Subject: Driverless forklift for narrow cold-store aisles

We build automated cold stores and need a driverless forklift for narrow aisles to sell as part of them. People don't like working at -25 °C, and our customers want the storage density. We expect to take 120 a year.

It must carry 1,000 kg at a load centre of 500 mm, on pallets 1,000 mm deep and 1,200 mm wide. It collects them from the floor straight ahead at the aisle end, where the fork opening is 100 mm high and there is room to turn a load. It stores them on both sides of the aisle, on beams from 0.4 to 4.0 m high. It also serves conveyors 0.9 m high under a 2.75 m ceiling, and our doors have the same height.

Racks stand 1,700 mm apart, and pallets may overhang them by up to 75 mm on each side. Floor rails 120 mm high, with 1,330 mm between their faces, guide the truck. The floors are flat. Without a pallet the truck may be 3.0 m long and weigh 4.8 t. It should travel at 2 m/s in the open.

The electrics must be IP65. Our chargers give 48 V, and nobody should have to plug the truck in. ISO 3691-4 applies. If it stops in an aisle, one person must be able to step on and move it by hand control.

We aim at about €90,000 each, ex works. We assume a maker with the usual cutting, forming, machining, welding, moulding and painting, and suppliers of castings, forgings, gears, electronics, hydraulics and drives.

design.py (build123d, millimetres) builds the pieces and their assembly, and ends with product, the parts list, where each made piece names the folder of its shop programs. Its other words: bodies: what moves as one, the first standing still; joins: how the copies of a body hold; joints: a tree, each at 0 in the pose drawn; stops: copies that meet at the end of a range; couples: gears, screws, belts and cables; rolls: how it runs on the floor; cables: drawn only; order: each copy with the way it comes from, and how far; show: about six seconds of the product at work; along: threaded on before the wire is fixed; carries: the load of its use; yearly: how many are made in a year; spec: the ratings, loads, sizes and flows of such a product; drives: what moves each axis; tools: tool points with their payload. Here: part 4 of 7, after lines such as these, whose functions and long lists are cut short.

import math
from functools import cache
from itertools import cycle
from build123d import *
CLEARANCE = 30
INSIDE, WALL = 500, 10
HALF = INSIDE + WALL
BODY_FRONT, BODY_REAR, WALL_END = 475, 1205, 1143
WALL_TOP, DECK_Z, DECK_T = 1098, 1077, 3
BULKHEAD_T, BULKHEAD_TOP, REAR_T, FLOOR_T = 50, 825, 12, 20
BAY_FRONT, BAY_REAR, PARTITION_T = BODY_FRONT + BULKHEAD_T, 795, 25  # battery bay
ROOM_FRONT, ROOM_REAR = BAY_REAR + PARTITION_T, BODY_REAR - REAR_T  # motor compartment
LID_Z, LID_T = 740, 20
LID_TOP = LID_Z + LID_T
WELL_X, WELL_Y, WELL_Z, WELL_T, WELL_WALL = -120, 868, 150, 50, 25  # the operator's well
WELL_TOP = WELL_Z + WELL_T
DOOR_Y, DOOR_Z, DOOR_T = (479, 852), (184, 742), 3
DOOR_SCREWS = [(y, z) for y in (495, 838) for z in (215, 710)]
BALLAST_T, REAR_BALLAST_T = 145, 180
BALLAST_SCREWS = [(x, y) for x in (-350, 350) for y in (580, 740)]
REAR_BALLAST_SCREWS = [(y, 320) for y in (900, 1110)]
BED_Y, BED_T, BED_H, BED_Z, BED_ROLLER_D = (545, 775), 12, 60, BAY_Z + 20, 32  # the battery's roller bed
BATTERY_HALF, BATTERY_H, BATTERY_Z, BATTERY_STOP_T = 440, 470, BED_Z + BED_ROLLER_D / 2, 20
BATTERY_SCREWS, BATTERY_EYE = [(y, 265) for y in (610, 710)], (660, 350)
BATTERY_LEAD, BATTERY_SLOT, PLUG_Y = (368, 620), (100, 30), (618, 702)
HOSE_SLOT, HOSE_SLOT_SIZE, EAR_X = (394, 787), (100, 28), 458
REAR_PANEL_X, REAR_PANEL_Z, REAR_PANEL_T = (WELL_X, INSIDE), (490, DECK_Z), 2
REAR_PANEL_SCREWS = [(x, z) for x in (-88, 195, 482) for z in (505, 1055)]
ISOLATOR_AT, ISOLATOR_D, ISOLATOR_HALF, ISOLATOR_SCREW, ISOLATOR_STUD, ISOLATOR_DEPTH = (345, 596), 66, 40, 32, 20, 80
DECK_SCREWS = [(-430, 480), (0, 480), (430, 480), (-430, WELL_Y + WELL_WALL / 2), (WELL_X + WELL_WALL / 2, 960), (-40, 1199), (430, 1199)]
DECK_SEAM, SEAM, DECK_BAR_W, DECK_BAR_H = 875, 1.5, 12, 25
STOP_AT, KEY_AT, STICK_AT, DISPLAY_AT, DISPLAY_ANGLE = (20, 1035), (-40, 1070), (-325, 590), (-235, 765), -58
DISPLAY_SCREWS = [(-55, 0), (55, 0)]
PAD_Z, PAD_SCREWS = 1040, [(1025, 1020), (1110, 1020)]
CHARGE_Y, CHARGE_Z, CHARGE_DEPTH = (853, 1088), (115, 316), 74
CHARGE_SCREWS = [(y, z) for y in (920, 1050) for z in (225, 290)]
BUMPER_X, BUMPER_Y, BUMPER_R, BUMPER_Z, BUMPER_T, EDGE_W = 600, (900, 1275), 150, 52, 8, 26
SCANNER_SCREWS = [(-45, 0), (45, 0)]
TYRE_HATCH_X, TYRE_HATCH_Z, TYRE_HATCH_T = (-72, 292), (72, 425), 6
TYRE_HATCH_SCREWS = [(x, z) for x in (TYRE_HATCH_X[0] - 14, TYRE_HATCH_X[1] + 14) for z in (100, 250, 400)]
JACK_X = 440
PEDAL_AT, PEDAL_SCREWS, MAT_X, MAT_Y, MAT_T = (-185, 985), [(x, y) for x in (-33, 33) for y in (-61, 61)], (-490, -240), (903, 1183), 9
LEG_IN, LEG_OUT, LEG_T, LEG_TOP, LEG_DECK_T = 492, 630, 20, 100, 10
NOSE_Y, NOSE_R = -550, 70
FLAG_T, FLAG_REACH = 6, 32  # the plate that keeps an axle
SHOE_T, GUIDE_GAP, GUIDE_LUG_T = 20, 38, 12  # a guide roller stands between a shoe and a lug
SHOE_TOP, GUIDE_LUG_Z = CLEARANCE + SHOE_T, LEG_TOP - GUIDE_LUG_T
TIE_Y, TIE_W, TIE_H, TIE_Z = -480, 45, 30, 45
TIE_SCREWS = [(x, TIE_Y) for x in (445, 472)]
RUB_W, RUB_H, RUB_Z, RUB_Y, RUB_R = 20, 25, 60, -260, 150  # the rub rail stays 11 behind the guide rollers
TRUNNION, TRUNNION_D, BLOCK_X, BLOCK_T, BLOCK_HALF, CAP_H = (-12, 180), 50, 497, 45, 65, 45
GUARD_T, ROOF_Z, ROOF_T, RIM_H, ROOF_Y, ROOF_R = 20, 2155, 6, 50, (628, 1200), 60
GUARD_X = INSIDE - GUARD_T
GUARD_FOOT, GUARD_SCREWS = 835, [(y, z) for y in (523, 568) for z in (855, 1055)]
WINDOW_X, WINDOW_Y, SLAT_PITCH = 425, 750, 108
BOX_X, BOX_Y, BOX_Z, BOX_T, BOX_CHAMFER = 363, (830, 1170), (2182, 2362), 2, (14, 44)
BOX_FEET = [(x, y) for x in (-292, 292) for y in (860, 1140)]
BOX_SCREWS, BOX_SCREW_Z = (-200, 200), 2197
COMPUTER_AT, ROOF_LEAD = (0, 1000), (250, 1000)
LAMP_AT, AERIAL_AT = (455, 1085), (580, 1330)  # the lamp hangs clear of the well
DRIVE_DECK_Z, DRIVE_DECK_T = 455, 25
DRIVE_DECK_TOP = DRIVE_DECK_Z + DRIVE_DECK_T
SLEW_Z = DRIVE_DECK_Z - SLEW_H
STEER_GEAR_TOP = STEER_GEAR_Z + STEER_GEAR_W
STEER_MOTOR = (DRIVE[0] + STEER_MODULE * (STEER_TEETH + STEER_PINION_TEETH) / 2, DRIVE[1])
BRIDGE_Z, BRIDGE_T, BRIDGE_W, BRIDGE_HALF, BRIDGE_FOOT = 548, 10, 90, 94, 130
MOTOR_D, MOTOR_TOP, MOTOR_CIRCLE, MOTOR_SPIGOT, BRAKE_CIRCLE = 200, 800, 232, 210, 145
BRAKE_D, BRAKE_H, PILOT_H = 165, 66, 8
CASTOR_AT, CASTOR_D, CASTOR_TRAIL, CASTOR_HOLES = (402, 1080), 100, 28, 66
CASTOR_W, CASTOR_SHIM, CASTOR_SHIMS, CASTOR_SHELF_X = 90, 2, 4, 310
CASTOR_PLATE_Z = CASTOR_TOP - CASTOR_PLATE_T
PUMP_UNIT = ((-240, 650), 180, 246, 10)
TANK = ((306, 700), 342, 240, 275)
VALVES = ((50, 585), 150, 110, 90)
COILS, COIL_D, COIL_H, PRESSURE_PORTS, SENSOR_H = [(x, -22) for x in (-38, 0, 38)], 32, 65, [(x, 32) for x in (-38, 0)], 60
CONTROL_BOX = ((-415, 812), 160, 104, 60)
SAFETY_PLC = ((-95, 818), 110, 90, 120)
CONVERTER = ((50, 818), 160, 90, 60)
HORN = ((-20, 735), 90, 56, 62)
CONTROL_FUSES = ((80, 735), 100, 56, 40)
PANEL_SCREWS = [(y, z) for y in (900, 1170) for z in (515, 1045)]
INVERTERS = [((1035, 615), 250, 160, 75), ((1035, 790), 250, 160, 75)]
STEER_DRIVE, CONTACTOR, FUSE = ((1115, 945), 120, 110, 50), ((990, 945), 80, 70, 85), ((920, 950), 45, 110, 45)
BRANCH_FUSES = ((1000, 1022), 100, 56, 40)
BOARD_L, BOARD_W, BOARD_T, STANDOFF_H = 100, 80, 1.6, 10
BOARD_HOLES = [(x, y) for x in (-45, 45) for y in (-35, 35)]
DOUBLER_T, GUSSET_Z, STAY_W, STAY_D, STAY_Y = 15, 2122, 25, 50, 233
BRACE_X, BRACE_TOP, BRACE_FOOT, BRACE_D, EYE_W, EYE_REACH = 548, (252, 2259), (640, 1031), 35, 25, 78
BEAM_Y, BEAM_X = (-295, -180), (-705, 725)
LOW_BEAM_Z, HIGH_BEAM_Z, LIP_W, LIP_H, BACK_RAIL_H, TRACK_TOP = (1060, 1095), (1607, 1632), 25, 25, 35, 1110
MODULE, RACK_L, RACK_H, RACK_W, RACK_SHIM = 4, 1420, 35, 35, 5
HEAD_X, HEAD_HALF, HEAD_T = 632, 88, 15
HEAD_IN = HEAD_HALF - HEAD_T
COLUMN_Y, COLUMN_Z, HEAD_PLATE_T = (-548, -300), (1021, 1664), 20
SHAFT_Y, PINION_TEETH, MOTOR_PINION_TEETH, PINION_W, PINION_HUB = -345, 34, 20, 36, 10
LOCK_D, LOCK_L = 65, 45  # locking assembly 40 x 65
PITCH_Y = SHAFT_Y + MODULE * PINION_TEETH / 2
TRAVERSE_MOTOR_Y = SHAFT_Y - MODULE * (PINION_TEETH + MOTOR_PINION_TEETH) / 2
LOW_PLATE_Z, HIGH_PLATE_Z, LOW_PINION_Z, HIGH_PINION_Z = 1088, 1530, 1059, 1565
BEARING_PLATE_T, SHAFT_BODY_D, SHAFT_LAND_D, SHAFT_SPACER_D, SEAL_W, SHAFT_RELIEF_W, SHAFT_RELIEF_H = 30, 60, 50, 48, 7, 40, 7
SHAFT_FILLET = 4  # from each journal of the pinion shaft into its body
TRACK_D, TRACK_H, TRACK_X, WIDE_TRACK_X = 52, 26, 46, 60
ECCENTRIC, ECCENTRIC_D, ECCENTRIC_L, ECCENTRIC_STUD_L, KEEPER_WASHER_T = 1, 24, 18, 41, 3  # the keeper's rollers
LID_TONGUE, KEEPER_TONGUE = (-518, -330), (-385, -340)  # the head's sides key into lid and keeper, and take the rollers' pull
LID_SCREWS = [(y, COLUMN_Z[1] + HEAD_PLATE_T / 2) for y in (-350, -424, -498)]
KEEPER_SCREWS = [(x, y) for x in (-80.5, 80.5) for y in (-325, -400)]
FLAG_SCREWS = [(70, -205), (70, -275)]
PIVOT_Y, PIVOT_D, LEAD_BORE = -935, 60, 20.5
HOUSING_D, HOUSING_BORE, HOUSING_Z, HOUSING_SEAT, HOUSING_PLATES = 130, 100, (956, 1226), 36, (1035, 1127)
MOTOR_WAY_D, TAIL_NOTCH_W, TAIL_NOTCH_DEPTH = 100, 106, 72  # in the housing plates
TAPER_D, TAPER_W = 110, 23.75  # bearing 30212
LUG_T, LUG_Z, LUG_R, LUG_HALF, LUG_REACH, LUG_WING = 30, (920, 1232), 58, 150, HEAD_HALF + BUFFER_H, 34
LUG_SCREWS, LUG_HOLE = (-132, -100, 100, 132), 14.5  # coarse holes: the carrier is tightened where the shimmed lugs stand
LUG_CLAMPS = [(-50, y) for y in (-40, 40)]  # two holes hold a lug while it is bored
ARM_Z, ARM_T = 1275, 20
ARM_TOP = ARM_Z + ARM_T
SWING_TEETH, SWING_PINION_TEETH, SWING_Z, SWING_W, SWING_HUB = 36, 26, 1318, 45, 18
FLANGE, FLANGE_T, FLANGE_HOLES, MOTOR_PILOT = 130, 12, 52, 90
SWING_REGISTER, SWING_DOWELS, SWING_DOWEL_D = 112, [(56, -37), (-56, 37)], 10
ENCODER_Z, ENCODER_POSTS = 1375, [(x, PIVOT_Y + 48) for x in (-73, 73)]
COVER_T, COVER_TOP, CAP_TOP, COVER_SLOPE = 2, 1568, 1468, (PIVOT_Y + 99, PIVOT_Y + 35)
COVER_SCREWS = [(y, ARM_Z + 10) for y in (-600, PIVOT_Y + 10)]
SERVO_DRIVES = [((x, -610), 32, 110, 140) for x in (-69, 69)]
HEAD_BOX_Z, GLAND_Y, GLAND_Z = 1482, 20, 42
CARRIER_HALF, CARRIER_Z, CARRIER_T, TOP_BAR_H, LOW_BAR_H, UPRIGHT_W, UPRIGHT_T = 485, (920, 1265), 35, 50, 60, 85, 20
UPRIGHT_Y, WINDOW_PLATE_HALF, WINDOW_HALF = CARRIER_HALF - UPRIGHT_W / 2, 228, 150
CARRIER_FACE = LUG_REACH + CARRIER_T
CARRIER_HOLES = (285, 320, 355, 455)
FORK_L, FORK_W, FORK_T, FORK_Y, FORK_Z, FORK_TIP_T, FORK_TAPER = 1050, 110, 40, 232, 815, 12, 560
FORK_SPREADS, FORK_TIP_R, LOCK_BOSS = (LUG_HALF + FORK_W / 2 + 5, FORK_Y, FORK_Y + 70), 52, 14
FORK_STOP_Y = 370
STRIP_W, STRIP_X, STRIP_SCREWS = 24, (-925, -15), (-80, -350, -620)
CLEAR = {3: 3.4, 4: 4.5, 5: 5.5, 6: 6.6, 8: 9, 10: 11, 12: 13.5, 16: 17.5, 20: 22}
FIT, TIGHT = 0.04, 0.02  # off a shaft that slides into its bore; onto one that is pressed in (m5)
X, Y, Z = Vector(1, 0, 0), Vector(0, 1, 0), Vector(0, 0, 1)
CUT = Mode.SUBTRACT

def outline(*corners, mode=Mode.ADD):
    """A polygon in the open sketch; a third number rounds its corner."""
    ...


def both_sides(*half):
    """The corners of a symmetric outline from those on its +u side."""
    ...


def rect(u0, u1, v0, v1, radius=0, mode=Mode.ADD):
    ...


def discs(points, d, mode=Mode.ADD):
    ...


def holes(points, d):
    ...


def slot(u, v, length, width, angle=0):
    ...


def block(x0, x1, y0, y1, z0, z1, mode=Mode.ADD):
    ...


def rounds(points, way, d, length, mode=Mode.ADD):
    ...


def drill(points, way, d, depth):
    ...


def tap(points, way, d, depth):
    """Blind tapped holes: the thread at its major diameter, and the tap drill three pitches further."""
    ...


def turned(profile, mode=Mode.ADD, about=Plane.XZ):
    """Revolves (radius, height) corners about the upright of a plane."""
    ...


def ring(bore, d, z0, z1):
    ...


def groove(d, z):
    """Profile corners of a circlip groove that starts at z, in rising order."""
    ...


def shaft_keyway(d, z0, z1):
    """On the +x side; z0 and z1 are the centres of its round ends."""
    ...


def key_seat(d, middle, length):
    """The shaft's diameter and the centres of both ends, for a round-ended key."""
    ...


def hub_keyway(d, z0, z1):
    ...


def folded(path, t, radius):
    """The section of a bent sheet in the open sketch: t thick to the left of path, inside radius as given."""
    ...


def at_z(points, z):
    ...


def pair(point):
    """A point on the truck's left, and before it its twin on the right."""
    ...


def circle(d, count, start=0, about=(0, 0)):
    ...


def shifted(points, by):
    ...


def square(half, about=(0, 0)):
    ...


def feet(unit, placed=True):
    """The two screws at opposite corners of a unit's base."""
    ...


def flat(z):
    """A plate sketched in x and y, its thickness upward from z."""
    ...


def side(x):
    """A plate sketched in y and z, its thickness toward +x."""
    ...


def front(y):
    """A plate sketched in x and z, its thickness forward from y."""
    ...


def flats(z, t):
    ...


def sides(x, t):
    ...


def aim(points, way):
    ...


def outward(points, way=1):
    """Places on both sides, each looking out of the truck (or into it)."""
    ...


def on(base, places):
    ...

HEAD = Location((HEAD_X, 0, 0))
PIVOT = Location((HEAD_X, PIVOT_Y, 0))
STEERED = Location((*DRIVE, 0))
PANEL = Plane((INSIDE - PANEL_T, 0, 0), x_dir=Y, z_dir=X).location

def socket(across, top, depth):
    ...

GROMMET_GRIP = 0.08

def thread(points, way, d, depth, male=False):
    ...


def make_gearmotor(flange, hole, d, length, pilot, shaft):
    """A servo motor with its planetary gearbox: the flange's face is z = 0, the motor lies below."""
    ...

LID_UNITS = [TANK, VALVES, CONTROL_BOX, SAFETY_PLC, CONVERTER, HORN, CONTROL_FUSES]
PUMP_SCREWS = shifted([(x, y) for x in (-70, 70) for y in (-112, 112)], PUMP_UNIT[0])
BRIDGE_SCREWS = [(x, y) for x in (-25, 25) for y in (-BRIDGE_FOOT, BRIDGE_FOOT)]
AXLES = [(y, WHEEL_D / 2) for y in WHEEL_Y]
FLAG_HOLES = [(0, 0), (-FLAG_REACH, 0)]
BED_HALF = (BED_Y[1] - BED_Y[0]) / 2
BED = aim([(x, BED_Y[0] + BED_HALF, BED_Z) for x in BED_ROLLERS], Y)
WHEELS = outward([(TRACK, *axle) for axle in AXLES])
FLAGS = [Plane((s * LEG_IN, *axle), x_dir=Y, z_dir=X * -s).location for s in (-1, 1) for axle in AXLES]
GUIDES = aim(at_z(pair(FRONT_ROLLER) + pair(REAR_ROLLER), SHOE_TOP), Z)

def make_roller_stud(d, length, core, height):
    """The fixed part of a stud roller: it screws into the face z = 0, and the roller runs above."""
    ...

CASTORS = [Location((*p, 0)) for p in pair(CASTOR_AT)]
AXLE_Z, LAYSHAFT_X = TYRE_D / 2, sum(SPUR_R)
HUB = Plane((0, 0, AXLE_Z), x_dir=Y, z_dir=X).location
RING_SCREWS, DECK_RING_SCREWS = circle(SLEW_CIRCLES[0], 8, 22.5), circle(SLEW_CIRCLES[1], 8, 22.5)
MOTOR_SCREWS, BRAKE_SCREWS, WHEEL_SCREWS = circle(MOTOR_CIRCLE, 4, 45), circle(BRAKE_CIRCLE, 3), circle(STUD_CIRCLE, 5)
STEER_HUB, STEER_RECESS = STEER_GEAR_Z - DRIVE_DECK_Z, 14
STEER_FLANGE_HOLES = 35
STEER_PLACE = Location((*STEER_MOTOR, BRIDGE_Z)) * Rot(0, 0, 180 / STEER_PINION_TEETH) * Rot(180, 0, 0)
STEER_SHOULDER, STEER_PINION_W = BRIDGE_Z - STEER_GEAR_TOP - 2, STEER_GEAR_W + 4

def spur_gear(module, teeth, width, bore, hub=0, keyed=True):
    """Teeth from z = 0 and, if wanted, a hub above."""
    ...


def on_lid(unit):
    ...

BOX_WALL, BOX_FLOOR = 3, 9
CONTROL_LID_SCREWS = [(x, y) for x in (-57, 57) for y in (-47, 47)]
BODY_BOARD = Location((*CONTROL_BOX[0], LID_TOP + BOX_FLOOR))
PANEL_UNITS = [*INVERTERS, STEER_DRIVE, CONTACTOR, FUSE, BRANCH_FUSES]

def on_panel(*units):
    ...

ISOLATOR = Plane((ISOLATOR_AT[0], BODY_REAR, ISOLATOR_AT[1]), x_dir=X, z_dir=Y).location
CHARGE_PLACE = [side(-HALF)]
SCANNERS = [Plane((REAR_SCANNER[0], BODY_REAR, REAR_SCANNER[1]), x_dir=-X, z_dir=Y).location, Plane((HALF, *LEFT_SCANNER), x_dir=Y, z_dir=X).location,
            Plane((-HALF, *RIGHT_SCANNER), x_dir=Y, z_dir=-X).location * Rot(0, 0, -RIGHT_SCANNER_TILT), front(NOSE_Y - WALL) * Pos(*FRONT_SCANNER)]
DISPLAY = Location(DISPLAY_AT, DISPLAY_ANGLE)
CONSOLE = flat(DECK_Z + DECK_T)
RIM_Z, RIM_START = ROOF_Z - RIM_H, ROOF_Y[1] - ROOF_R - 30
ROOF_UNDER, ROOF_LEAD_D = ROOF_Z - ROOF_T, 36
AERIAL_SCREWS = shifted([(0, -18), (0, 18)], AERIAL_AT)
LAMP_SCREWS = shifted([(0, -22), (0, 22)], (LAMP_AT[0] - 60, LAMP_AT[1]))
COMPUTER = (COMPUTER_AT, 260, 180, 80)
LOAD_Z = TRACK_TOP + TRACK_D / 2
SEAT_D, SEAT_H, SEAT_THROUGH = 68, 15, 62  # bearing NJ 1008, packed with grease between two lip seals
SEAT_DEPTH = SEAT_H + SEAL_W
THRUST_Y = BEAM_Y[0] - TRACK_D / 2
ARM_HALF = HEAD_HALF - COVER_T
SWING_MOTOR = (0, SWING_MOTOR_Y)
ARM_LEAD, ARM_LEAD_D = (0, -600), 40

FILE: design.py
def make_arm_deck():
    with BuildPart() as deck:
        with BuildSketch():
            rect(-ARM_HALF, ARM_HALF, PIVOT_Y, COLUMN_Y[0])
            discs([(0, PIVOT_Y)], 2 * ARM_HALF)
            holes([(0, PIVOT_Y)], 76)
            holes([SWING_MOTOR], SWING_REGISTER)
            holes(shifted(SWING_DOWELS, SWING_MOTOR), SWING_DOWEL_D)
            holes(square(FLANGE_HOLES, SWING_MOTOR), 8)
            holes(ENCODER_POSTS + [p for unit in SERVO_DRIVES for p in feet(unit)], 6)
            holes([ARM_LEAD], ARM_LEAD_D)
        extrude(amount=ARM_T)
        for s in (-1, 1):
            tap([(s * ARM_HALF, y, z - ARM_Z) for y, z in COVER_SCREWS], X * -s, 5, 10)
    return deck.part


def make_housing_plate():
    """Two run back to the column, and close the arm to a box against the twist of a sideways load. The swing motor's lead passes the notch."""
    with BuildPart() as plate:
        with BuildSketch():
            discs([(0, PIVOT_Y)], 2 * ARM_HALF)
            rect(-HEAD_IN, HEAD_IN, PIVOT_Y, COLUMN_Y[0])
            rect(-HEAD_IN, HEAD_IN, 2 * PIVOT_Y, COLUMN_Y[0], mode=Mode.INTERSECT)
            holes([(0, PIVOT_Y)], HOUSING_D + 0.4)
            holes([SWING_MOTOR], MOTOR_WAY_D)
            slot(0, COLUMN_Y[0], 2 * TAIL_NOTCH_DEPTH, TAIL_NOTCH_W, 90)
        extrude(amount=HEAD_PLATE_T)
    return plate.part


HOUSING_L = HOUSING_Z[1] - HOUSING_Z[0]


def make_pivot_housing():
    r, seat, top = HOUSING_D / 2, TAPER_D / 2 - TIGHT, HOUSING_L  # P7
    with BuildPart() as housing:
        turned([(seat + 1, 0), (r - 1, 0), (r, 1), (r, top - 1), (r - 1, top), (seat + 1, top), (seat, top - 1), (seat, top - HOUSING_SEAT), (HOUSING_BORE / 2, top - HOUSING_SEAT),
                (HOUSING_BORE / 2, HOUSING_SEAT), (seat, HOUSING_SEAT), (seat, 1)])
    return housing.part


TAPER_BEARING = "taper roller bearing 30212, 60 x 110 x 23.75"
TAPER_SEATS = [PIVOT * Location((0, 0, HOUSING_Z[0] + HOUSING_SEAT), (180, 0, 0)), PIVOT * flat(HOUSING_Z[1] - HOUSING_SEAT)]
SPACER_D, SPACER_L = 75, LUG_Z[1] - HOUSING_Z[1] + HOUSING_SEAT - TAPER_W


TAPER_ROLLER_BEARING_BORE = 60  # bore
TAPER_ROLLER_BEARING_OD = 110  # outside diameter
TAPER_ROLLER_BEARING_T = 23.75  # width in all, back to back
TAPER_ROLLER_BEARING_B = 22  # width of the inner ring
TAPER_ROLLER_BEARING_CW = 19  # width of the outer ring
TAPER_ROLLER_BEARING_RI = 2  # inner ring: corner radius at the back, smallest
TAPER_ROLLER_BEARING_RO = 1.5  # outer ring: corner radius at the back, smallest
TAPER_ROLLER_BEARING_ROLLER = 11.8  # roller diameter, middle
TAPER_ROLLER_BEARING_N = 19  # rollers
TAPER_ROLLER_BEARING_ANGLE = 14.931  # outer raceway from the axis
TAPER_ROLLER_BEARING_LEAN = 13.126  # roller axis from the shaft's axis
TAPER_ROLLER_BEARING_APEX = -170.172  # height where the cones meet
TAPER_ROLLER_BEARING_S = 187.151  # from there to the roller's middle


def make_taper_roller_bearing_outer_ring():
    slope = math.tan(math.radians(TAPER_ROLLER_BEARING_ANGLE))
    with BuildPart() as ring:
        Cylinder(TAPER_ROLLER_BEARING_OD / 2, TAPER_ROLLER_BEARING_CW, align=(Align.CENTER, Align.CENTER, Align.MIN))
        fillet(ring.edges().filter_by(GeomType.CIRCLE).sort_by(Axis.Z)[0], TAPER_ROLLER_BEARING_RO)
        Cone(0.04 - TAPER_ROLLER_BEARING_APEX * slope, 0.04 + (TAPER_ROLLER_BEARING_CW - TAPER_ROLLER_BEARING_APEX) * slope, TAPER_ROLLER_BEARING_CW, align=(Align.CENTER, Align.CENTER, Align.MIN), mode=Mode.SUBTRACT)
    return ring.part


def make_taper_roller_bearing_inner_ring():
    half = math.radians(TAPER_ROLLER_BEARING_ANGLE - TAPER_ROLLER_BEARING_LEAN)  # the roller's own taper
    slope = math.tan(math.radians(TAPER_ROLLER_BEARING_LEAN) - half)
    long = 0.68 * TAPER_ROLLER_BEARING_B
    low, high = TAPER_ROLLER_BEARING_T - 0.87 * TAPER_ROLLER_BEARING_B, TAPER_ROLLER_BEARING_T - 0.19 * TAPER_ROLLER_BEARING_B  # the raceway lies between two ribs
    r_low, r_high = (low - TAPER_ROLLER_BEARING_APEX) * slope + 0.05, (high - TAPER_ROLLER_BEARING_APEX) * slope + 0.05
    cage = (TAPER_ROLLER_BEARING_BORE + TAPER_ROLLER_BEARING_OD) / 4 + 0.2 * TAPER_ROLLER_BEARING_ROLLER
    flare = 0.41 * TAPER_ROLLER_BEARING_B * math.tan(math.radians(TAPER_ROLLER_BEARING_LEAN))
    with BuildPart() as ring:
        with Locations((0, 0, (low + high) / 2)):
            Cone(cage - flare, cage + flare, 0.82 * TAPER_ROLLER_BEARING_B)
            Cone(cage - flare - 0.12 * TAPER_ROLLER_BEARING_ROLLER, cage + flare - 0.12 * TAPER_ROLLER_BEARING_ROLLER, 0.82 * TAPER_ROLLER_BEARING_B, mode=Mode.SUBTRACT)
        with Locations(*[Rot(0, 0, 360 * k / TAPER_ROLLER_BEARING_N) * Pos(0, 0, TAPER_ROLLER_BEARING_APEX) * Rot(0, TAPER_ROLLER_BEARING_LEAN, 0) * Pos(0, 0, TAPER_ROLLER_BEARING_S) for k in range(TAPER_ROLLER_BEARING_N)]):
            Cone((TAPER_ROLLER_BEARING_S - long / 2) * math.tan(half), (TAPER_ROLLER_BEARING_S + long / 2) * math.tan(half), long)
        with BuildSketch(Plane.XZ):
            Polygon((TAPER_ROLLER_BEARING_BORE / 2, TAPER_ROLLER_BEARING_T - TAPER_ROLLER_BEARING_B), (r_low + 0.12 * TAPER_ROLLER_BEARING_ROLLER, TAPER_ROLLER_BEARING_T - TAPER_ROLLER_BEARING_B), (r_low + 0.12 * TAPER_ROLLER_BEARING_ROLLER, low), (r_low, low), (r_high, high),
                    (r_high + 0.35 * TAPER_ROLLER_BEARING_ROLLER, high), (r_high + 0.35 * TAPER_ROLLER_BEARING_ROLLER, TAPER_ROLLER_BEARING_T), (TAPER_ROLLER_BEARING_BORE / 2, TAPER_ROLLER_BEARING_T), align=None)
        revolve(axis=Axis.Z)
        fillet(ring.edges().filter_by(GeomType.CIRCLE).group_by(Axis.Z)[-1].sort_by(SortBy.RADIUS)[0], TAPER_ROLLER_BEARING_RI)
    return ring.part


def spacer(bore, d, length):
    turned([(bore / 2, 0), (d / 2 - 0.8, 0), (d / 2, 0.8), (d / 2, length - 0.8), (d / 2 - 0.8, length), (bore / 2, length)])


def make_seal_ring():
    with BuildPart() as part:
        spacer(PIVOT_D + 0.1, SPACER_D, SPACER_L)
    return part.part


END_SCREWS, COLLAR_Z = circle(40, 4, 45), LUG_Z[1] + LUG_T
HUB_L, HUB_SCREW_Z, ENCODER_SEAT = 38, 32, 38
PIVOT_TOP = ENCODER_Z + HUB_L
PIVOT_END, WHEEL_SEAT, SWING_TOP = LUG_Z[0] - 1, SWING_Z - SWING_HUB, SWING_Z + SWING_W
PIVOT_KEYS = [*[(PIVOT_D, z, z + LUG_T) for z in LUG_Z], key_seat(50, (WHEEL_SEAT + SWING_TOP) / 2, 56)]


def make_pivot_shaft():
    r, seat, top = (PIVOT_D + TIGHT) / 2, (50 - FIT) / 2, SWING_TOP
    with BuildPart() as shaft:
        turned([(LEAD_BORE / 2, PIVOT_END), (r - 0.5, PIVOT_END), (r, PIVOT_END + 0.5), (r, COLLAR_Z), (36, COLLAR_Z), (36, WHEEL_SEAT), (seat, WHEEL_SEAT), *groove(50, top),
                (seat, top + 7), (ENCODER_SEAT / 2 - 0.02, top + 7), (ENCODER_SEAT / 2 - 0.02, PIVOT_TOP - 1), (ENCODER_SEAT / 2 - 1, PIVOT_TOP), (LEAD_BORE / 2, PIVOT_TOP)])
        for key in PIVOT_KEYS:
            shaft_keyway(*key)
        tap(at_z(END_SCREWS, PIVOT_END), Z, 8, 20)
    return shaft.part


LUG_BORE = PIVOT_D + 0.13  # D8: the lugs slide, so that the shim sets the bearings' preload


def make_pivot_lug():
    """Its wings hold a bar of the carrier close beside the forks."""
    back = LUG_WING - LUG_REACH
    half = [(-LUG_REACH, LUG_HALF), (back, LUG_HALF, 4), (back, LUG_SCREWS[2] - 18, 5), (LUG_R, LUG_R - 8, 46)]
    with BuildPart() as lug:
        with BuildSketch():
            outline(*half, *[(c[0], -c[1], *c[2:]) for c in half[::-1]])
            holes([(0, 0)], LUG_BORE)
            holes(LUG_CLAMPS, CLEAR[6])
        extrude(amount=LUG_T)
        hub_keyway(PIVOT_D, 0, LUG_T)
        drill([(-LUG_REACH, y, LUG_T / 2) for y in LUG_SCREWS], X, LUG_HOLE, LUG_WING)
    return lug.part


def make_pivot_end_plate():
    with BuildPart() as plate:
        with BuildSketch():
            Circle(45)
            holes([(0, 0)], LEAD_BORE)
            holes(END_SCREWS, CLEAR[8])
        extrude(amount=8)
    return plate.part


def make_swing_wheel():
    with BuildPart() as wheel:
        spur_gear(MODULE, SWING_TEETH, SWING_W, 50, SWING_HUB)
    return wheel.part


SWING_GEARMOTOR = "servo gearmotor 48 V 0.75 kW, planetary 512:1, 500 N m, 1000 N m at an emergency stop, with holding brake, encoder and a register behind its flange, IP65"
SWING_PLACE = HEAD * Location((*SWING_MOTOR, ARM_TOP + FLANGE_T))
SWING_SHOULDER = SWING_Z - ARM_TOP - FLANGE_T


def make_swing_motor():
    """A laden safety stop puts 16.5 kN and 805 N m on it: the register takes the force, and the two dowels the torque, 6 kN each."""
    r, end = (SWING_REGISTER - FIT) / 2, -FLANGE_T - 12
    with BuildPart() as case:
        add(make_gearmotor(FLANGE, FLANGE_HOLES, SWING_REGISTER - 2, 325, MOTOR_PILOT, 32))
        turned([(r - 5, -FLANGE_T), (r, -FLANGE_T), (r, end + 0.5), (r - 0.5, end), (r - 5, end)])
        drill(at_z(SWING_DOWELS, 0), -Z, SWING_DOWEL_D, FLANGE_T)
    return case.part


def make_swing_pinion():
    with BuildPart() as pinion:
        spur_gear(MODULE, SWING_PINION_TEETH, SWING_W, 32)
    return pinion.part


ENCODER = "hollow-shaft absolute safety encoder, bore 38, 24 V, CANopen Safety, with torque arm, IP65"


def make_swing_encoder():
    with BuildPart() as encoder:
        with BuildSketch():
            outline(*both_sides((30, -20), (80, 42, 5), (80, 55, 5)))
            holes(shifted(ENCODER_POSTS, (0, -PIVOT_Y)), CLEAR[6])
            holes([(0, 0)], 60)
        extrude(amount=2)
        turned([(24.05, 0), (40, 0), (40, 26), (24.05, 26), (24.05, 18.05), (28.05, 18.05), (28.05, 7.95), (24.05, 7.95)])
    return encoder.part


def make_encoder_hub():
    with BuildPart() as hub:
        turned([(ENCODER_SEAT / 2, 0), (24, 0), (24, 8), (28, 8), (28, 18), (24, 18), (24, HUB_L), (ENCODER_SEAT / 2, HUB_L)])
        drill([(24, 0, HUB_SCREW_Z)], -X, 4, 6)
    return hub.part


PINION_L = PINION_W + PINION_HUB
SHAFT_Z = (LOW_PINION_Z - PINION_L, HIGH_PINION_Z + PINION_L)
SHOULDERS = (LOW_PLATE_Z + SEAT_DEPTH, HIGH_PLATE_Z + BEARING_PLATE_T - SEAT_DEPTH)
SHAFT_COLLAR_L = BEARING_PLATE_T - SEAT_DEPTH + 1
LOCKING_SET = "keyless locking assembly 40 x 65 x 45, self-centring, eight M6 screws, 2000 N m"
SHAFT = HEAD * Location((0, SHAFT_Y, 0), 90)
PINIONS = [SHAFT * Location((0, 0, LOW_PINION_Z), (180, 0, 0)), SHAFT * flat(HIGH_PINION_Z)]


def make_pinion_shaft():
    """Under a sideways load its thick body keeps the slope in the lower bearing at 3.9 minutes of arc; the bearing allows 4."""
    r, seat, (low, high), (a, b) = (40 - FIT) / 2, (40 + TIGHT) / 2, SHAFT_Z, SHOULDERS
    body, z0, z1 = SHAFT_BODY_D / 2, a + SHAFT_COLLAR_L, b - SHAFT_COLLAR_L
    with BuildPart() as shaft:
        turned([(0, low), (r - 1, low), (r, low + 1), (r, a - SEAT_H - 1), (seat, a - SEAT_H), (seat, z0, SHAFT_FILLET), (body - 1, z0), (body, z0 + 1),
                (body, z1 - 1), (body - 1, z1), (seat, z1, SHAFT_FILLET), (seat, b + SEAT_H), (r, b + SEAT_H + 1), (r, high - 1), (r - 1, high), (0, high)])
    return shaft.part


def make_shaft_collar():
    """Bridges a fillet of the pinion shaft: the bearing's inner ring stands against it, and the inner seal runs on it."""
    bore, land, top = 40 / 2, SHAFT_LAND_D / 2, SHAFT_COLLAR_L
    with BuildPart() as collar:
        turned([(bore + SHAFT_FILLET, 0), (land, 0), (land, top - 1), (land - 1, top), (bore, top), (bore, SHAFT_FILLET)])
    return collar.part


def make_locking_set():
    """Drawn tightened: its cones press on the shaft and into the hub."""
    with BuildPart() as rings:
        ring(40 - FIT - TIGHT, LOCK_D + TIGHT, 0, LOCK_L)
        rounds(at_z(circle((40 + LOCK_D) / 2, 8), LOCK_L), Z, 10, 6)
    return rings.part


SHAFT_BEARINGS = [SHAFT * Location((0, 0, SHOULDERS[0]), (180, 0, 0)), SHAFT * flat(SHOULDERS[1])]
ROLLER_BEARING = "cylindrical roller bearing NJ 1008, 40 x 68 x 15, greased"


def make_roller_bearing_inner():
    """Its rib lies outward, so the two bearings hold the shaft both ways."""
    with BuildPart() as inner:
        turned([(20, 0), (23.5, 0), (23.5, SEAT_H - 3.9), (25.3, SEAT_H - 3.9), (25.3, SEAT_H), (20, SEAT_H)])
    return inner.part


def make_roller_bearing_outer():
    """With its rollers drawn as a band."""
    with BuildPart() as outer:
        turned([(SEAT_D / 2, 0), (29, 0), (29, 4), (23.55, 4), (23.55, SEAT_H - 4), (29, SEAT_H - 4), (29, SEAT_H), (SEAT_D / 2, SEAT_H)])
    return outer.part


def make_long_spacer():
    with BuildPart() as part:
        spacer(40 + FIT, SHAFT_SPACER_D, SHOULDERS[0] - SEAT_H - LOW_PINION_Z)
    return part.part


def make_short_spacer():
    with BuildPart() as part:
        spacer(40 + FIT, SHAFT_SPACER_D, HIGH_PINION_Z - SHOULDERS[1] - SEAT_H)
    return part.part


def make_traverse_pinion():
    with BuildPart() as pinion:
        spur_gear(MODULE, PINION_TEETH, PINION_W, LOCK_D, PINION_HUB, keyed=False)
    return pinion.part


TRAVERSE_GEARMOTOR = "servo gearmotor 48 V 1 kW, planetary 50:1, 145 N m, with holding brake and absolute safety encoder, IP65"
TRAVERSE_PLACE = HEAD * Location((0, TRAVERSE_MOTOR_Y, HIGH_PLATE_Z))
TRAVERSE_OUTPUT = TRAVERSE_PLACE * Rot(0, 0, 90 + 180 / MOTOR_PINION_TEETH)
TRAVERSE_SHOULDER = HIGH_PINION_Z - HIGH_PLATE_Z


def make_motor_pinion():
    with BuildPart() as pinion:
        spur_gear(MODULE, MOTOR_PINION_TEETH, PINION_W, 32)
    return pinion.part


# Behind the lower rack, the keeper's rollers face those on the track rail, so the head can't slew under the traverse drive.
# Each is turned on its eccentric until it has 0.2 of play, and locked by its nut.
LID_ROLLERS = pair((WIDE_TRACK_X, BEAM_Y[0] + LIP_W + TRACK_D / 2))
KEEPER_ROLLERS = pair((WIDE_TRACK_X, PITCH_Y - MODULE + RACK_W + TRACK_D / 2 + 0.2))
KEEPER_SEATS = shifted(KEEPER_ROLLERS, (ECCENTRIC, 0))
HEAD_TOP = COLUMN_Z[1] + HEAD_PLATE_T


def tongue_notches(span):
    """The rollers pull toward +y, so a notch bears at its front end and has its play at the other."""
    for s in (-1, 1):
        rect(s * HEAD_IN, s * 2 * HEAD_HALF, span[0], span[1] + 0.4, mode=CUT)


def make_head_lid():
    with BuildPart() as lid:
        with BuildSketch():
            rect(-HEAD_HALF, HEAD_HALF, COLUMN_Y[0], -186, 3)
            tongue_notches(LID_TONGUE)
            holes(LID_ROLLERS, 20)
            holes(FLAG_SCREWS, 6)
        extrude(amount=HEAD_PLATE_T)
        for s in (-1, 1):
            tap([(s * HEAD_IN, y, z - COLUMN_Z[1]) for y, z in LID_SCREWS], X * -s, 8, 18)
    return lid.part


def make_keeper():
    with BuildPart() as keeper:
        with BuildSketch():
            rect(-HEAD_HALF, HEAD_HALF, -420, -190, 8)
            tongue_notches(KEEPER_TONGUE)
            holes([(0, SHAFT_Y)], LOCK_D + 30)
            holes(KEEPER_SEATS, ECCENTRIC_D)
            holes(KEEPER_SCREWS, CLEAR[8])
        extrude(amount=HEAD_PLATE_T)
    return keeper.part


TRACK_ROLLERS = on(HEAD, aim(at_z(pair((TRACK_X, THRUST_Y)), LOW_PLATE_Z), -Z) + aim(at_z(LID_ROLLERS, COLUMN_Z[1]), -Z)
                   + aim(pair((TRACK_X, COLUMN_Y[1], LOAD_Z)), Y))
TRACK_ROLLER = "stud track roller 52 x 24 with short stud M20 x 20, full complement, sealed"
ECCENTRIC_ROLLERS = [HEAD * Location(p) for p in at_z(KEEPER_ROLLERS, COLUMN_Z[0])]
ECCENTRIC_ROLLER = "stud track roller NUKRE 52, 52 x 24, stud M20 x 1.5 with eccentric collar 24 x 18 of throw 1, full complement, sealed"


def fine_thread(male, z0, z1):
    return [{"male": male, "d": 20, "pitch": 1.5, "from": [0, 0, z0], "to": [0, 0, z1]}]


def make_eccentric_stud():
    with BuildPart() as stud:
        add(make_roller_stud(20, ECCENTRIC_STUD_L, 30, TRACK_H))
        rounds([(ECCENTRIC, 0, 0)], -Z, ECCENTRIC_D - FIT, ECCENTRIC_L)
        socket(10, -ECCENTRIC_STUD_L, -8)
    return stud.part


def make_head_flag():
    with BuildPart() as flag:
        with BuildSketch(Plane.XZ.offset(190)):
            folded([(58, 0), (HEAD_HALF, 0), (HEAD_HALF, 52)], 2, 2)
        extrude(amount=105)
        block(HEAD_HALF - 3, HEAD_HALF + 1, -300, -265, 24, 60, CUT)
        drill(at_z(FLAG_SCREWS, 0), Z, CLEAR[6], 2)
    return flag.part


HEAD_BOX = HEAD * Plane((0, COLUMN_Y[0], HEAD_BOX_Z), x_dir=-Z, z_dir=-Y).location  # glands down
HEAD_BOARD = HEAD_BOX * flat(BOX_FLOOR)


COVER_PATH = [(COLUMN_Y[0] - 0.5, COVER_TOP), (COVER_SLOPE[0], COVER_TOP), (COVER_SLOPE[1], CAP_TOP), (PIVOT_Y - ARM_HALF, CAP_TOP)]


def make_cover_wrap():
    """Both sides of the cover and its round nose, rolled from one sheet."""
    with BuildPart() as wrap:
        with BuildSketch(Plane.XY.offset(ARM_Z)):
            for half, mode in ((HEAD_HALF, Mode.ADD), (ARM_HALF, CUT)):
                rect(-half, half, PIVOT_Y, COVER_PATH[0][0], mode=mode)
                discs([(0, PIVOT_Y)], 2 * half, mode)
        extrude(amount=COVER_TOP - ARM_Z)
        with BuildSketch(Plane.YZ):
            outline(*COVER_PATH[1:3], (2 * PIVOT_Y, CAP_TOP), (2 * PIVOT_Y, COVER_TOP))
        extrude(amount=2 * HEAD_HALF, both=True, mode=CUT)
        drill([(-HEAD_HALF, *p) for p in COVER_SCREWS], X, CLEAR[5], 2 * HEAD_HALF)
    return wrap.part


HATCH = (-14, PIVOT_Y - 5)


def make_cover_top():
    with BuildPart() as top:
        with BuildSketch(Plane.YZ):
            folded(COVER_PATH, COVER_T, 2)
        extrude(amount=ARM_HALF, both=True)
        with BuildSketch(Plane.XY.offset(ARM_Z)):
            rect(-ARM_HALF, ARM_HALF, PIVOT_Y, 0)
            discs([(0, PIVOT_Y)], 2 * ARM_HALF)
        extrude(amount=COVER_TOP, mode=Mode.INTERSECT)
        drill([(HATCH[0], HATCH[1] + y, CAP_TOP) for y in (-25, 25)], -Z, CLEAR[4], COVER_T)
        drill([(*HATCH, CAP_TOP)], -Z, 12.5, COVER_T)
    return top.part


def make_marker_lamp():
    with BuildPart() as lamp:
        block(-19, 19, -40, 40, 0, 16)
        fillet(lamp.edges().group_by(Axis.Z)[-1], 3)
        drill([(0, y, 0) for y in (-25, 25)], Z, 4, 10)
    return lamp.part


# ---------------------------------------------------------------- carrier and forks

CARRIER = PIVOT * side(-CARRIER_FACE)
BAR_Z = (CARRIER_Z[0] + LOW_BAR_H, CARRIER_Z[1] - TOP_BAR_H)
LOCK_X = CARRIER_T / 2


def carrier_bar(z0, z1, lug_z):
    block(-CARRIER_HALF, CARRIER_HALF, z0, z1, 0, CARRIER_T)
    drill([(y, lug_z + LUG_T / 2, 0) for y in LUG_SCREWS], Z, 12, CARRIER_T)
    drill([(s * y, (z0 + z1) / 2, 0) for y in CARRIER_HOLES for s in (-1, 1)], Z, 10, CARRIER_T)  # for a load backrest


def make_top_bar():
    with BuildPart() as bar:
        carrier_bar(BAR_Z[1], CARRIER_Z[1], LUG_Z[1])
        tap([(s * y, CARRIER_Z[1], LOCK_X) for y in (*FORK_SPREADS, FORK_STOP_Y) for s in (-1, 1)], -Y, 10, 18)
    return bar.part


def make_bottom_bar():
    with BuildPart() as bar:
        carrier_bar(CARRIER_Z[0], BAR_Z[0], LUG_Z[0])
    return bar.part


def make_upright():
    """About its own middle height, with its outer edge toward +x."""
    half = (BAR_Z[1] - BAR_Z[0]) / 2
    with BuildPart() as bar:
        block(-UPRIGHT_W / 2, UPRIGHT_W / 2, -half, half, 0, UPRIGHT_T)
        tap([(UPRIGHT_W / 2, z, UPRIGHT_T / 2) for z in (-65, 65)], -X, 8, 16)  # for a load backrest
    return bar.part


def make_window_plate():
    (z0, z1), corner = BAR_Z, 40
    with BuildPart() as plate:
        with BuildSketch():
            rect(-WINDOW_PLATE_HALF, WINDOW_PLATE_HALF, z0, z1)
            holes(pair((WINDOW_HALF + 14, z1 - 22)), 10)  # for a load backrest
            outline(*both_sides((WINDOW_HALF - corner, z0 + 25, 8), (WINDOW_HALF, z0 + 25 + corner, 8), (WINDOW_HALF, z1 - 20 - corner, 8), (WINDOW_HALF - corner, z1 - 20, 8)), mode=CUT)
        extrude(amount=UPRIGHT_T)
    return plate.part


HOOK_TOP, HOOK_BACK = CARRIER_Z[1] + 38, FORK_T + CARRIER_T + 11
FORKS = [PIVOT * Location((-CARRIER_FACE - FORK_T, y, 0)) * front(FORK_W / 2) for y in (FORK_Y, -FORK_Y)]
STRIP_Z = FORK_Z - STRIP_W / 2 - 1
FORK = "forged fork arm 110 x 40 x 1050 to ISO 2330, 1000 kg at 500, heat treated and proof loaded, with hooks for a carrier 345 x 35 and six M5 holes"
FORK_LOCK, FORK_FLANKS = (FORK_T + LOCK_X, HOOK_TOP + LOCK_BOSS, FORK_W / 2), ((0, Z), (FORK_W, -Z))
FORK_THREADS = [one for z, way in FORK_FLANKS for one in thread([(x, STRIP_Z, z) for x in STRIP_SCREWS], way, 5, 10)]


def fork_side():
    """Seen from the side: u = 0 is the shank's face."""
    low, high, back, heel = *CARRIER_Z, FORK_T + CARRIER_T + 1, FORK_Z - FORK_T
    reliefs = [(back, high + 3, 2), (back - 5, high + 3, 2), (back - 5, high), (FORK_T + 5, high), (FORK_T + 5, high + 3, 2), (FORK_T, high + 3, 2)]  # clear the bar's corners
    with BuildSketch(mode=Mode.PRIVATE) as profile:
        outline((-FORK_L, FORK_Z), (0, FORK_Z, 22), (0, HOOK_TOP, 4), (HOOK_BACK, HOOK_TOP, 4), (HOOK_BACK, high - 16), (back, high - 16), *reliefs,
                (FORK_T, low - 2), (back, low - 2), (back, low + 14), (HOOK_BACK, low + 14), (HOOK_BACK, low - 26, 6), (FORK_T, low - 42, 12), (FORK_T, heel, 55),
                (FORK_TAPER - FORK_L, heel), (-FORK_L, FORK_Z - FORK_TIP_T))
    return profile.sketch


def make_fork():
    with BuildPart() as fork:
        extrude(fork_side(), amount=FORK_W)
        fillet(fork.edges().filter_by(Axis.Y).group_by(Axis.X)[0], FORK_TIP_R)
        rounds([FORK_LOCK], -Y, 20, LOCK_BOSS)
        drill([FORK_LOCK], -Y, CLEAR[10], FORK_LOCK[1] - CARRIER_Z[1])
        for z, way in FORK_FLANKS:
            drill([(x, STRIP_Z, z) for x in STRIP_SCREWS], way, 5, 10)
    return fork.part


STRIPS = [FORKS[0] * Pos(0, STRIP_Z, FORK_W + STRIP_W / 2), FORKS[1] * Pos(0, STRIP_Z, -STRIP_W / 2) * Rot(180, 0, 0)]


CELL_SCREW_X, STRIP_BORE = 25, STRIP_W - 4


def make_fork_strip():
    """A square tube that carries the lead of the photocell in its end."""
    with BuildPart() as strip:
        with BuildSketch(Plane.YZ.offset(STRIP_X[0])):
            RectangleRounded(STRIP_W, STRIP_W, 3)
            RectangleRounded(STRIP_BORE, STRIP_BORE, 1, mode=CUT)
        extrude(amount=STRIP_X[1] - STRIP_X[0])
        drill([(x, 0, STRIP_W / 2) for x in STRIP_SCREWS], -Z, 9.5, 3)
        drill([(x, 0, -STRIP_W / 2) for x in STRIP_SCREWS], Z, CLEAR[5], 3)
        drill([(STRIP_X[0] + CELL_SCREW_X, 0, STRIP_W / 2)], -Z, CLEAR[3], 3)
    return strip.part


def make_photocell():
    with BuildPart() as cell:
        with BuildSketch(Plane.YZ):
            RectangleRounded(STRIP_BORE - 0.3, STRIP_BORE, 1.5)
        extrude(amount=45)
        rounds([(0, 0, 0)], -X, 14, 2)
        drill([(CELL_SCREW_X, 0, STRIP_BORE / 2)], -Z, 3, 8)
    return cell.part


def make_strip_grommet():
    with BuildPart() as grommet:
        with BuildSketch(Plane.YZ):
            RectangleRounded(STRIP_BORE + GROMMET_GRIP, STRIP_BORE + GROMMET_GRIP, 1)
        extrude(amount=-12)
        block(0, 2, -11.5, 11.5, -11.5, 11.5)
        drill([(2, 0, 0)], -X, 5.2, 14)
    return grommet.part


# ---------------------------------------------------------------- assembly

PLACES = {
    "Right wall": [side(-HALF)],
    "Left wall": [side(INSIDE)],
    "Floor": [flat(CLEARANCE)],
    "Bulkhead": [front(BAY_FRONT)],
    "Vent wall": [front(BODY_FRONT + WALL)],
    "Hose grommet": [Plane((x, BODY_FRONT + WALL, z), x_dir=X, z_dir=Y).location for x, z in pair(HOSE_SLOT)],
    "Partition": [front(ROOM_FRONT)],
    "Battery lid": [flat(LID_Z)],
    "Battery grommet": [front(BAY_REAR) * Pos(*p) for p in pair(BATTERY_LEAD)],
    "Well front": [front(WELL_Y + WELL_WALL)],
    "Well side": [side(WELL_X)],
    "Well floor": [flat(WELL_Z)],
    "Castor shelf": [flat(WELL_Z)],
    "Drive deck": [flat(DRIVE_DECK_Z)],
    "Rear wall": [front(BODY_REAR)],
    "Deck bar": [Location((0, DECK_SEAM, DECK_Z))],
    "Tyre hatch": [front(BODY_REAR + TYRE_HATCH_T)],
    "Tyre hatch screw": aim([(x, BODY_REAR + TYRE_HATCH_T, z) for x, z in TYRE_HATCH_SCREWS], Y),
    "Jack pad": [Location(p) for p in pair((JACK_X, 0, CLEARANCE))],
    "Hose shelf": [flat(LID_Z)],
    "Shelf gusset": sides(305, WALL),
    "Leg deck": [flat(LEG_TOP)],
    "Inner leg plate": sides(LEG_IN, LEG_T),
    "Outer leg plate": sides(LEG_OUT - LEG_T, LEG_T),
    "Leg core": flats(CLEARANCE, LEG_TOP - CLEARANCE),
    "Leg root": flats(CLEARANCE, LEG_TOP - CLEARANCE),

    "Sill": [flat(CLEARANCE)],
    "Leg nose": flats(SHOE_TOP, GUIDE_GAP),
    "Nose lug": flats(GUIDE_LUG_Z, GUIDE_LUG_T),
    "Nose shoe": flats(CLEARANCE, SHOE_T),
    "Roller lug": flats(GUIDE_LUG_Z, GUIDE_LUG_T),
    "Roller shoe": flats(CLEARANCE, SHOE_T),
    "Scanner plate": [front(NOSE_Y)],
    "Tie cleat": flats(CLEARANCE, TIE_Z - CLEARANCE),
    "Rub rail": [Location((-LEG_OUT - RUB_W / 2, RUB_Y, RUB_Z), (0, 180, 0)), Location((LEG_OUT + RUB_W / 2, RUB_Y, RUB_Z))],
    "Trunnion block": sides(BLOCK_X, BLOCK_T),
    "Foot guard": sides(LEG_IN + 2, 5),
    "Wall boss": outward([(HALF, *BRACE_FOOT)]),
    "Wall doubler": sides(INSIDE - DOUBLER_T, DOUBLER_T),
    "Bumper plate": [flat(BUMPER_Z)],
    "Safety edge": [flat(BUMPER_Z)],
    "Ballast": [flat(CLEARANCE + FLOOR_T)],
    "Ballast screw": aim(at_z(BALLAST_SCREWS, CLEARANCE), -Z),
    "Bed bar": [front(BED_Y[0]), front(BED_Y[1]) * Rot(0, 180, 0)],
    "Battery stop": [side(-BATTERY_HALF - BATTERY_STOP_T)],
    "Bed axle": BED,
    "Bed roller": BED,
    "Bed screw": [place * screw for place in BED for s in (-1, 1) for screw in aim([(0, 0, s * (BED_HALF + BED_T))], Z * s)],
    "Rear ballast": [side(INSIDE - REAR_BALLAST_T)],
    "Rear ballast screw": aim([(HALF, *p) for p in REAR_BALLAST_SCREWS], X),
    "Tie bar": [flat(TIE_Z)],
    "Tie screw": aim(at_z([q for p in TIE_SCREWS for q in pair(p)], TIE_Z + TIE_H), Z),
    "Load wheel": WHEELS,
    "Load wheel sleeve": WHEELS,
    "Axle": outward([(LEG_IN, *axle) for axle in AXLES]),
    "Axle flag": FLAGS,
    "Axle screw": [flag * screw for flag in FLAGS for screw in aim(at_z(FLAG_HOLES, FLAG_T), Z)],
    "Guide sleeve": GUIDES,
    "Guide roller": GUIDES,
    "Guide pin": [place * flat(GUIDE_GAP + GUIDE_LUG_T) for place in GUIDES],
    "Castor shim": [place * flat(WELL_Z - (k + 1) * CASTOR_SHIM) for k in range(CASTOR_SHIMS) for place in CASTORS],
    "Castor plate": CASTORS,
    "Castor screw": aim([(*q, CASTOR_PLATE_Z) for p in pair(CASTOR_AT) for q in square(CASTOR_HOLES, p)], -Z),
    "Castor fork": CASTORS,
    "Castor wheel": aim([(x, y + CASTOR_TRAIL, CASTOR_D / 2) for x, y in pair(CASTOR_AT)], X),
    "Gearbox housing": [STEERED],
    "Gearbox output": [STEERED * HUB],
    "Gearbox layshaft": [STEERED * Pos(LAYSHAFT_X, 0, 0)],
    "Gearbox pinion": [STEERED],
    "Drive wheel": [STEERED * HUB],
    "Wheel screw": on(STEERED * HUB, aim(at_z(WHEEL_SCREWS, -8), -Z)),
    "Slewing outer ring": [STEERED * flat(SLEW_Z)],
    "Slewing inner ring": [STEERED * flat(SLEW_Z)],
    "Slewing screw": on(STEERED, aim(at_z(DECK_RING_SCREWS, DRIVE_DECK_TOP), Z)),
    "Steering gear": [STEERED * flat(DRIVE_DECK_Z)],
    "Steering gear screw": on(STEERED, aim(at_z(RING_SCREWS, STEER_GEAR_TOP - STEER_RECESS), Z)),
    "Traction stator": [STEERED],
    "Traction motor screw": on(STEERED, aim(at_z(MOTOR_SCREWS, STEER_GEAR_TOP + 12), Z)),
    "Traction rotor": [STEERED],
    "Brake magnet": [STEERED * flat(MOTOR_TOP)],
    "Brake disc": [STEERED * flat(MOTOR_TOP)],
    "Brake screw": on(STEERED, aim(at_z(BRAKE_SCREWS, MOTOR_TOP + BRAKE_H), Z)),
    "Steering bridge": [Location((*STEER_MOTOR, DRIVE_DECK_TOP))],
    "Bridge washer": aim(at_z(shifted(BRIDGE_SCREWS, STEER_MOTOR), DRIVE_DECK_TOP + BRIDGE_T), Z),
    "Bridge screw": aim(at_z(shifted(BRIDGE_SCREWS, STEER_MOTOR), DRIVE_DECK_TOP + BRIDGE_T + 2), Z),
    "Steering motor": [Location((*STEER_MOTOR, BRIDGE_Z), (180, 0, 0))],
    "Steering motor shaft": [STEER_PLACE],
    "Steering motor screw": aim(at_z(square(STEER_FLANGE_HOLES, STEER_MOTOR), BRIDGE_Z + FLANGE_T), Z),
    "Steering pinion": [STEER_PLACE * flat(STEER_SHOULDER)],
    "Steering circlip": [STEER_PLACE * flat(STEER_SHOULDER + STEER_PINION_W)],
    "Battery": [flat(0)],
    "Battery screw": aim([(-BATTERY_HALF - BATTERY_STOP_T, *p) for p in BATTERY_SCREWS], -X),
    "Battery eye": aim([(BATTERY_HALF, *BATTERY_EYE)], X),
    "Pump motor": [Location((*PUMP_UNIT[0], LID_TOP))],
    "Pump screw": aim(at_z(PUMP_SCREWS, LID_TOP + PUMP_UNIT[3]), Z),
    "Oil tank": on_lid(TANK),
    "Valve block": on_lid(VALVES),
    "Pressure sensor": aim(at_z(shifted(PRESSURE_PORTS, VALVES[0]), LID_TOP + VALVES[3]), Z),
    "Control box": on_lid(CONTROL_BOX),
    "Control box lid": on(flat(CONTROL_BOX[3]), on_lid(CONTROL_BOX)),
    "Control lid screw": aim(at_z(shifted(CONTROL_LID_SCREWS, CONTROL_BOX[0]), LID_TOP + CONTROL_BOX[3] + BOX_WALL), Z),
    "Body standoff": on(BODY_BOARD, aim(at_z(BOARD_HOLES, 0), Z)),
    "Body board": [BODY_BOARD * flat(STANDOFF_H)],
    "Body board screw": on(BODY_BOARD, aim(at_z(BOARD_HOLES, STANDOFF_H + BOARD_T), Z)),
    "Safety controller": on_lid(SAFETY_PLC),
    "Converter": on_lid(CONVERTER),
    "Control fuses": on_lid(CONTROL_FUSES),
    "Horn": on_lid(HORN),
    "Unit screw": aim(at_z([p for unit in LID_UNITS for p in feet(unit)], LID_TOP + 6), Z),
    "Power panel": [PANEL],
    "Panel screw": on(PANEL, aim(at_z(PANEL_SCREWS, 0), -Z)),
    "Traction inverter": on_panel(INVERTERS[0]),
    "Pump inverter": on_panel(INVERTERS[1]),
    "Steering drive": on_panel(STEER_DRIVE),
    "Contactor": on_panel(CONTACTOR),
    "Main fuse": on_panel(FUSE),
    "Branch fuses": on_panel(BRANCH_FUSES),
    "Drive screw": [place * screw for unit in PANEL_UNITS for place in on_panel(unit) for screw in aim(at_z(feet(unit, False), 6), Z)],
    "Battery isolator": [ISOLATOR],
    "Isolator screw": on(ISOLATOR, aim(at_z(square(ISOLATOR_SCREW), 6), Z)),
    "Charge housing": CHARGE_PLACE,
    "Charge insulator": CHARGE_PLACE,
    "Charge strip": [side(-HALF - CHARGE_DEPTH) * Pos(985, 143 + 41 * k) for k in range(4)],
    "Charge screw": aim([(-INSIDE, *p) for p in CHARGE_SCREWS], X),
    "Safety scanner": SCANNERS,
    "Scanner screw": [place * screw for place in SCANNERS for screw in aim(at_z(SCANNER_SCREWS, 6), Z)],
    "Pedal": [Location((*PEDAL_AT, WELL_TOP))],
    "Pedal screw": aim(at_z(shifted(PEDAL_SCREWS, PEDAL_AT), WELL_TOP + 3), Z),
    "Presence mat": [flat(WELL_TOP)],
    "Door": sides(HALF, DOOR_T),
    "Door screw": outward([(HALF + DOOR_T, *p) for p in DOOR_SCREWS]),
    "Rear panel": [front(BODY_REAR + REAR_PANEL_T)],
    "Rear panel screw": aim([(x, BODY_REAR + REAR_PANEL_T, z) for x, z in REAR_PANEL_SCREWS], Y),
    "Deck": [flat(DECK_Z)],
    "Motor cover": [flat(DECK_Z)],
    "Deck screw": on(CONSOLE, aim(at_z(DECK_SCREWS, 0), Z)),
    "Stop button": [CONSOLE * Pos(*STOP_AT)],
    "Key switch": [CONSOLE * Pos(*KEY_AT)],
    "Joystick": [CONSOLE * Pos(*STICK_AT)],
    "Panel nut": aim(at_z([STOP_AT, KEY_AT, STICK_AT], DECK_Z), -Z),
    "Display": [CONSOLE * DISPLAY],
    "Display screw": on(flat(DECK_Z) * DISPLAY, aim(at_z(DISPLAY_SCREWS, 0), -Z)),
    "Hand pad": [side(-HALF)],
    "Pad screw": aim([(-HALF, *p) for p in PAD_SCREWS], -X),
    "Pad nut": aim([(22 - INSIDE, *p) for p in PAD_SCREWS], X),
    "Guard frame": sides(GUARD_X, GUARD_T),
    "Guard screw": outward([(HALF, *p) for p in GUARD_SCREWS]),
    "Roof": [flat(ROOF_UNDER)],
    "Roof grommet": [Location((*ROOF_LEAD, ROOF_Z))],
    "Roof rim": [flat(RIM_Z)],
    "Roof bar": [Location((0, y, RIM_Z)) for y in (ROOF_Y[0], WINDOW_Y + 4)],
    "Roof slat": [side((k - 3) * SLAT_PITCH - ROOF_T / 2) for k in range(7)],
    "Warning lamp": [Location((*LAMP_AT, ROOF_UNDER), 180)],
    "Lamp screw": aim(at_z(LAMP_SCREWS, ROOF_UNDER - 5), -Z),
    "Aerial": [side(-INSIDE) * Pos(*AERIAL_AT)],
    "Aerial screw": aim([(-INSIDE - 4, *p) for p in AERIAL_SCREWS], -X),
    "Roof tray": [flat(BOX_Z[0])],
    "Tray grommet": [Location((*ROOF_LEAD, BOX_Z[0] + 3))],
    "Tray foot": [Location((*p, ROOF_Z)) for p in BOX_FEET],
    "Tray screw": aim(at_z(BOX_FEET, BOX_Z[0] + 3), Z),
    "Navigation computer": [Location((*COMPUTER_AT, BOX_Z[0] + 3))],
    "Computer screw": aim(at_z(feet(COMPUTER), BOX_Z[0] + 9), Z),
    "Roof hood": [flat(0)],
    "Hood end": sides(BOX_X - BOX_T, BOX_T),
    "Hood front": [front(BOX_Y[0] + BOX_T)],
    "Hood screw": aim([(x, BOX_Y[0], BOX_SCREW_Z + 3) for x in BOX_SCREWS], -Y) + aim([(x, BOX_Y[1], BOX_SCREW_Z + 3) for x in BOX_SCREWS], Y),
